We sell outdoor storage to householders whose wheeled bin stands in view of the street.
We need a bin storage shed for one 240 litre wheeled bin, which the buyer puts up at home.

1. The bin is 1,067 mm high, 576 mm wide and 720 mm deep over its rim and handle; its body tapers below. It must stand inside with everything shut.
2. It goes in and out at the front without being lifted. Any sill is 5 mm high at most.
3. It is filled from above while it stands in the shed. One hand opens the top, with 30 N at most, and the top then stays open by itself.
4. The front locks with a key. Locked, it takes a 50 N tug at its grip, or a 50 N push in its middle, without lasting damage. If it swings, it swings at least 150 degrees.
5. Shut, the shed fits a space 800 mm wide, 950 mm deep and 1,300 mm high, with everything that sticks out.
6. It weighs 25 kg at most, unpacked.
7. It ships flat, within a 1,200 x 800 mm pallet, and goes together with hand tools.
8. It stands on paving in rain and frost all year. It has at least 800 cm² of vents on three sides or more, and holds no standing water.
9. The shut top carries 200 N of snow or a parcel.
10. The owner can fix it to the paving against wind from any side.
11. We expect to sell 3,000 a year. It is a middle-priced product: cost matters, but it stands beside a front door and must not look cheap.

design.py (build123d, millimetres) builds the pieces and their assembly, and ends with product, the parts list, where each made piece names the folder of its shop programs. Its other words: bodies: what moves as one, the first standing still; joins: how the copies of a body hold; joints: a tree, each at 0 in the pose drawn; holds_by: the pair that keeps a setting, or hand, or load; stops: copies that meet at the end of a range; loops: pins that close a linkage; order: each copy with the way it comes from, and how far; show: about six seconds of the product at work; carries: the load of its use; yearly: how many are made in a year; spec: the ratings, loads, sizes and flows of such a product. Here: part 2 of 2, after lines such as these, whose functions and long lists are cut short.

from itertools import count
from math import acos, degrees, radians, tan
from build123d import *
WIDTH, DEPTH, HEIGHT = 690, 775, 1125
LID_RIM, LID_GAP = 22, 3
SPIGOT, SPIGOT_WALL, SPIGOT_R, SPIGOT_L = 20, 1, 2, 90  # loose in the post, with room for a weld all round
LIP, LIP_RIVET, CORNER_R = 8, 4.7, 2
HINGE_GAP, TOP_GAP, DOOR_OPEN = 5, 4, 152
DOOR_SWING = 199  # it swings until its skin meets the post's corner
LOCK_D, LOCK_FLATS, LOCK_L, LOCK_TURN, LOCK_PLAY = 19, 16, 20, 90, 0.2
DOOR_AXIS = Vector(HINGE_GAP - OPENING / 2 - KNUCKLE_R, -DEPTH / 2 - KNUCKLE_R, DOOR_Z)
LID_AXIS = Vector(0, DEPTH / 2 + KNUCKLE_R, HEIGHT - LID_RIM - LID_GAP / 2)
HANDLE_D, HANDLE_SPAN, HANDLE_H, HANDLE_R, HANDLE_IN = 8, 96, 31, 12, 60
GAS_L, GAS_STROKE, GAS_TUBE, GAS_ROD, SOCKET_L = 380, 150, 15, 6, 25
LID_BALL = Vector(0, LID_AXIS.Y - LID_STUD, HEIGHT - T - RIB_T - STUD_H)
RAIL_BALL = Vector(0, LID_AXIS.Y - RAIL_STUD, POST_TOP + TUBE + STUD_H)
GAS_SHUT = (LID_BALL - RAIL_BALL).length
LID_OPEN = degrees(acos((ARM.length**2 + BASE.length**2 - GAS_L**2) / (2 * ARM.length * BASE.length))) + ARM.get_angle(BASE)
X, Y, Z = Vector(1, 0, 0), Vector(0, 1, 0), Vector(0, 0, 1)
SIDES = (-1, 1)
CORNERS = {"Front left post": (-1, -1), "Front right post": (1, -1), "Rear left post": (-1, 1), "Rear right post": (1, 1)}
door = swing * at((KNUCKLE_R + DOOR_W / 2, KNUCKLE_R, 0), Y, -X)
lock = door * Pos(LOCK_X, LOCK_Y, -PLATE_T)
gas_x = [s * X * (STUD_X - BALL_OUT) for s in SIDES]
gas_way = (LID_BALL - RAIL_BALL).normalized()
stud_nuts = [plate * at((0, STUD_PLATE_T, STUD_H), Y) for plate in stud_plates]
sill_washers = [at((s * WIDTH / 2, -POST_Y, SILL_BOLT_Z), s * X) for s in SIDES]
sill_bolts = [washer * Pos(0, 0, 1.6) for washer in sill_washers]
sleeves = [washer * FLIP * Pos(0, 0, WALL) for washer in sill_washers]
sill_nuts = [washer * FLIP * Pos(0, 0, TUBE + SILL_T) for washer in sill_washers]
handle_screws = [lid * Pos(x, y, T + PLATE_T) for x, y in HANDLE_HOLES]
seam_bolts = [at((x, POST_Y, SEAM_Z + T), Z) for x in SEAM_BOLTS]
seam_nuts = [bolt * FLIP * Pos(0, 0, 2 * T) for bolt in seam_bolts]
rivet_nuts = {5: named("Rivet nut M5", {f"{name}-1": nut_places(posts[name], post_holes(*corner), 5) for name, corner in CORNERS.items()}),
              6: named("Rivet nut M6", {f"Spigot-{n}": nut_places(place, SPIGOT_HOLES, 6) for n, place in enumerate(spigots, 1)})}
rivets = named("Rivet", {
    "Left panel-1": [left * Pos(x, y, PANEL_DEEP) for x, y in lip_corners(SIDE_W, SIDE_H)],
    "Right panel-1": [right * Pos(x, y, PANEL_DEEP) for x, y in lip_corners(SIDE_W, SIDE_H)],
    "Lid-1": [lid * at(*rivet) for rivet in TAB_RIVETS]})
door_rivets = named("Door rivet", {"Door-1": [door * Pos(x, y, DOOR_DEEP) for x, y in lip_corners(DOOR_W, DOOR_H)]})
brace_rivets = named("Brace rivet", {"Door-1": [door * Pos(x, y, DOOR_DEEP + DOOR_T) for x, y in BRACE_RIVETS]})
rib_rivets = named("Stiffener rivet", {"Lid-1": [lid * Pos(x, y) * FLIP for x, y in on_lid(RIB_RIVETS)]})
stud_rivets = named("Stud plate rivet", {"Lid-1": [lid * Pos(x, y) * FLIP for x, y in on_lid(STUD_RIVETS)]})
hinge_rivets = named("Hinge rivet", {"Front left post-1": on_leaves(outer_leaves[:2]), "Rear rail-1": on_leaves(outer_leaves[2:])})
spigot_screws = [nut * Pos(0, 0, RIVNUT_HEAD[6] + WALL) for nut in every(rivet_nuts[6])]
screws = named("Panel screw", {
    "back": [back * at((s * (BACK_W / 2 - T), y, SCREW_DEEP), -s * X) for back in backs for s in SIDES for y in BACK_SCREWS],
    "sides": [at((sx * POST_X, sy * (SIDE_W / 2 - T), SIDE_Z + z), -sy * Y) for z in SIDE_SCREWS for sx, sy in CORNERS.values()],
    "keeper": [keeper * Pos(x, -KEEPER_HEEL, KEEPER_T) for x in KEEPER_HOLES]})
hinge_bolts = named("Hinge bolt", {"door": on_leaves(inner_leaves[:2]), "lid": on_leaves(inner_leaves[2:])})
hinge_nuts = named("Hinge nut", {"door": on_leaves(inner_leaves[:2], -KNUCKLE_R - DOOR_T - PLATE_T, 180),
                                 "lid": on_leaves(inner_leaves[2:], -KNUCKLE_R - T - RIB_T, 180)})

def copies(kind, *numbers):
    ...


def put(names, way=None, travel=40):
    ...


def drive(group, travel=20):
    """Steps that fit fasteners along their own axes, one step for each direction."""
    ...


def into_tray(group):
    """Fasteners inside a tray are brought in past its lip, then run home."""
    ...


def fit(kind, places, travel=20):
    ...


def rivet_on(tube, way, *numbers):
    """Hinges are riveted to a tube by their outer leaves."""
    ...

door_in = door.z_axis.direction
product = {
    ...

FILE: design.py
    "joins": [
        *[[rail, side, "weld"] for rail in ("Front rail-1", "Rear rail-1") for side in copies("Side rail", 1, 2)],  # TIG, brushed flush
        *[[f"Spigot-{n}", rail, "weld"] for n, (sx, sy) in enumerate(CORNERS.values(), 1)
          for rail in ("Rear rail-1" if sy > 0 else "Front rail-1", "Side rail-2" if sx > 0 else "Side rail-1")],  # TIG all round, leg 1.2
        *[[stop, "Front right post-1", "weld"] for stop in copies("Door stop", 1, 2)],  # TIG
        ["Ground angle-1", "Rear left post-1", "weld"], ["Ground angle-2", "Rear right post-1", "weld"],  # TIG
        ["Stud plate-1", "Side rail-1", "weld"], ["Stud plate-3", "Side rail-2", "weld"],  # TIG
        *[[f"Foot plug-{n}", f"{post}-1", "press"] for n, post in enumerate(CORNERS, 1)],
        *[[f"Stud nut-{n}", f"Stud plate-{n}", "press"] for n in (1, 2, 3, 4)],
        *[[bumper, "Front rail-1", "glue"] for bumper in copies("Bumper", 1, 2)],  # self-adhesive
        *[[name, host, "stake"] for groups in (rivets, door_rivets, brace_rivets, rib_rivets, stud_rivets, hinge_rivets, *rivet_nuts.values())
          for host, group in groups.items() for name in group]],
    "joints": [
        {"name": "door", "type": "hinge", "on": "frame", "moves": "door", "at": DOOR_AXIS, "axis": -Z, "range": [-DOOR_OPEN, DOOR_SWING - DOOR_OPEN], "holds_by": "hand"},
        {"name": "lock", "type": "hinge", "on": "door", "moves": "knob", "at": lock.position, "axis": -door_in, "range": [0, LOCK_TURN],
         "holds_by": ["Lock housing-1", "Lock knob-1"]},  # its wafers, once the key is drawn
        {"name": "lid", "type": "hinge", "on": "frame", "moves": "lid", "at": LID_AXIS, "axis": -X, "range": [0, LID_OPEN],
         "holds_by": ["Gas spring tube-1", "Gas spring rod-1"]},  # both springs push it open from about 25 degrees, and press it shut below 3
        *[{"name": f"ball {n}", "type": "hinge", "on": "frame", "moves": f"rod {n}", "at": RAIL_BALL + x, "axis": X} for n, x in enumerate(gas_x, 1)],
        *[{"name": f"stroke {n}", "type": "slide", "on": f"rod {n}", "moves": f"tube {n}", "at": RAIL_BALL + x, "axis": gas_way,
           "range": [GAS_L - GAS_STROKE - GAS_SHUT, GAS_L - GAS_SHUT]} for n, x in enumerate(gas_x, 1)]],
    "loops": [{"between": [f"tube {n}", "lid"], "at": LID_BALL + x, "axis": X} for n, x in enumerate(gas_x, 1)],
    "stops": [
        *[{"joint": "door", "at": -DOOR_OPEN, "between": ["Door-1", stop]} for stop in copies("Door stop", 1, 2)],
        {"joint": "door", "at": DOOR_SWING - DOOR_OPEN, "between": ["Door-1", "Front left post-1"]},
        *[{"joint": "lock", "at": angle, "between": ["Stop washer-1", "Lock housing-1"]} for angle in (0, LOCK_TURN)],
        {"joint": "lid", "at": LID_OPEN, "between": ["Gas spring tube-1", "Gas spring rod-1"]},
        *[{"joint": f"stroke {n}", "at": GAS_L - GAS_SHUT, "between": [f"Gas spring tube-{n}", f"Gas spring rod-{n}"]} for n in (1, 2)]],
    "order": [
        # In the factory
        *[{"group": f"stud plate {n}", "steps": [put([f"Stud plate-{n}"]), put([f"Stud nut-{n}"], nut.z_axis.direction)]} for n, nut in enumerate(stud_nuts, 1)],
        {"group": "top frame", "steps": [
            put(["Front rail-1"]), put(["Side rail-1"], -X), put(["Side rail-2"], X), put(["Rear rail-1"], Y), put(copies("Spigot", 1, 2, 3, 4), -Z),
            *[put([f"@stud plate {n}"], Z) for n in (1, 3)], *[step for nuts in rivet_nuts[6].values() for step in drive(nuts)],
            *rivet_on("Rear rail-1", Y, 3, 4), put(copies("Bumper", 1, 2), Z)]},
        *[{"group": post, "steps": [put([f"{post}-1"]), *([put(copies("Door stop", 1, 2), -X)] if post == "Front right post" else []),
                                    *([put([f"Ground angle-{n - 2}"], -CORNERS[post][0] * X)] if n > 2 else []), *drive(rivet_nuts[5][f"{post}-1"]),
                                    *(rivet_on(f"{post}-1", -Y, 1, 2) if post == "Front left post" else []), put([f"Foot plug-{n}"], -Z)]}
          for n, post in enumerate(CORNERS, 1)],
        *[{"group": panel, "steps": [put([f"{panel}-1"]), *drive(rivets[f"{panel}-1"])]} for panel in ("Left panel", "Right panel")],
        {"group": "door", "steps": [
            put(["Door-1"]), *drive(door_rivets["Door-1"]), put(copies("Brace", 1, 2, 3), door_in), *drive(brace_rivets["Door-1"]),
            put(["Lock plate-1"], -door_in), put(["Lock housing-1", "Lock knob-1"], -door_in),
            *[put([f"{part}-1"], door_in) for part in ("Lock washer", "Lock nut", "Stop washer", "Tongue", "Tongue washer", "Tongue screw")]]},
        {"group": "lid", "steps": [
            put(["Lid-1"]), *drive(rivets["Lid-1"]),
            *[{"put": [name], "path": [-2 * LIP * (s * X + Y), -2 * LID_RIM * Z]} for name, s in zip(("Left stiffener-1", "Right stiffener-1"), SIDES)],
            *drive(rib_rivets["Lid-1"]),
            *[{"put": [f"@stud plate {n}"], "path": [-LIP * s * X, -2 * LID_RIM * Z]} for n, s in zip((2, 4), SIDES)], *drive(stud_rivets["Lid-1"]),
            put(["Handle-1"], Z), put(["Handle plate-1"], -Z), *fit("Handle screw", handle_screws, 30)]},
        # On site: the top frame lies on its back, the posts go on one at a time, and the panels slide in between them
        put(["@top frame"]), *[put([f"@{post}"], -Z, SPIGOT_L + 10) for post in CORNERS], *fit("Spigot screw", spigot_screws),
        put(["Back panel-2"], Y), put(["Back panel-1"], Y), *drive(screws["back"]), *fit("Seam bolt", seam_bolts), *fit("Seam nut", seam_nuts),
        put(["@Left panel"], -X), put(["@Right panel"], X), *into_tray(screws["sides"]),
        {"put": ["Keeper-1"], "path": [25 * Y, -60 * X]}, *into_tray(screws["keeper"]),

        *fit("Sleeve", sleeves, 30), put(["Threshold-1"], -Y), *fit("Threshold washer", sill_washers), *fit("Threshold bolt", sill_bolts, 40), *fit("Threshold nut", sill_nuts),
        # The shed is stood on its feet
        put(["@lid"], Z, 60), *drive(hinge_bolts["lid"]), *into_tray(hinge_nuts["lid"]),
        # The springs go in at full length, with the lid propped open, and their studs are screwed home
        *[put([f"Gas spring tube-{n}", f"Gas spring rod-{n}", *copies("Ball stud", 2 * n - 1, 2 * n)], -s * X) for n, s in enumerate(SIDES, 1)],
        put(["@door"], -door.x_axis.direction), {"put": copies("Hinge plate", 1, 2), "path": [-2 * LIP * door.x_axis.direction, 30 * door_in]},
        *drive(hinge_bolts["door"]), *drive(hinge_nuts["door"])],
    "show": [{"move": {"door": -DOOR_OPEN}, "seconds": 1.8}, {"move": {"lock": LOCK_TURN}, "seconds": 0.6},
             {"move": {"lid": LID_OPEN}, "seconds": 1.4}, {"move": {"lid": 0}, "seconds": 1.2},
             {"move": {"lock": 0}, "seconds": 0.5}, {"move": {"door": 0}, "seconds": 1.5}],
    "carries": [{"on": ["Lid-1"], "newtons": 200}],  # snow or a parcel
    "spec": {"size": [None, None, HEIGHT + HANDLE_H + HANDLE_D / 2], "grams": 22200},
}
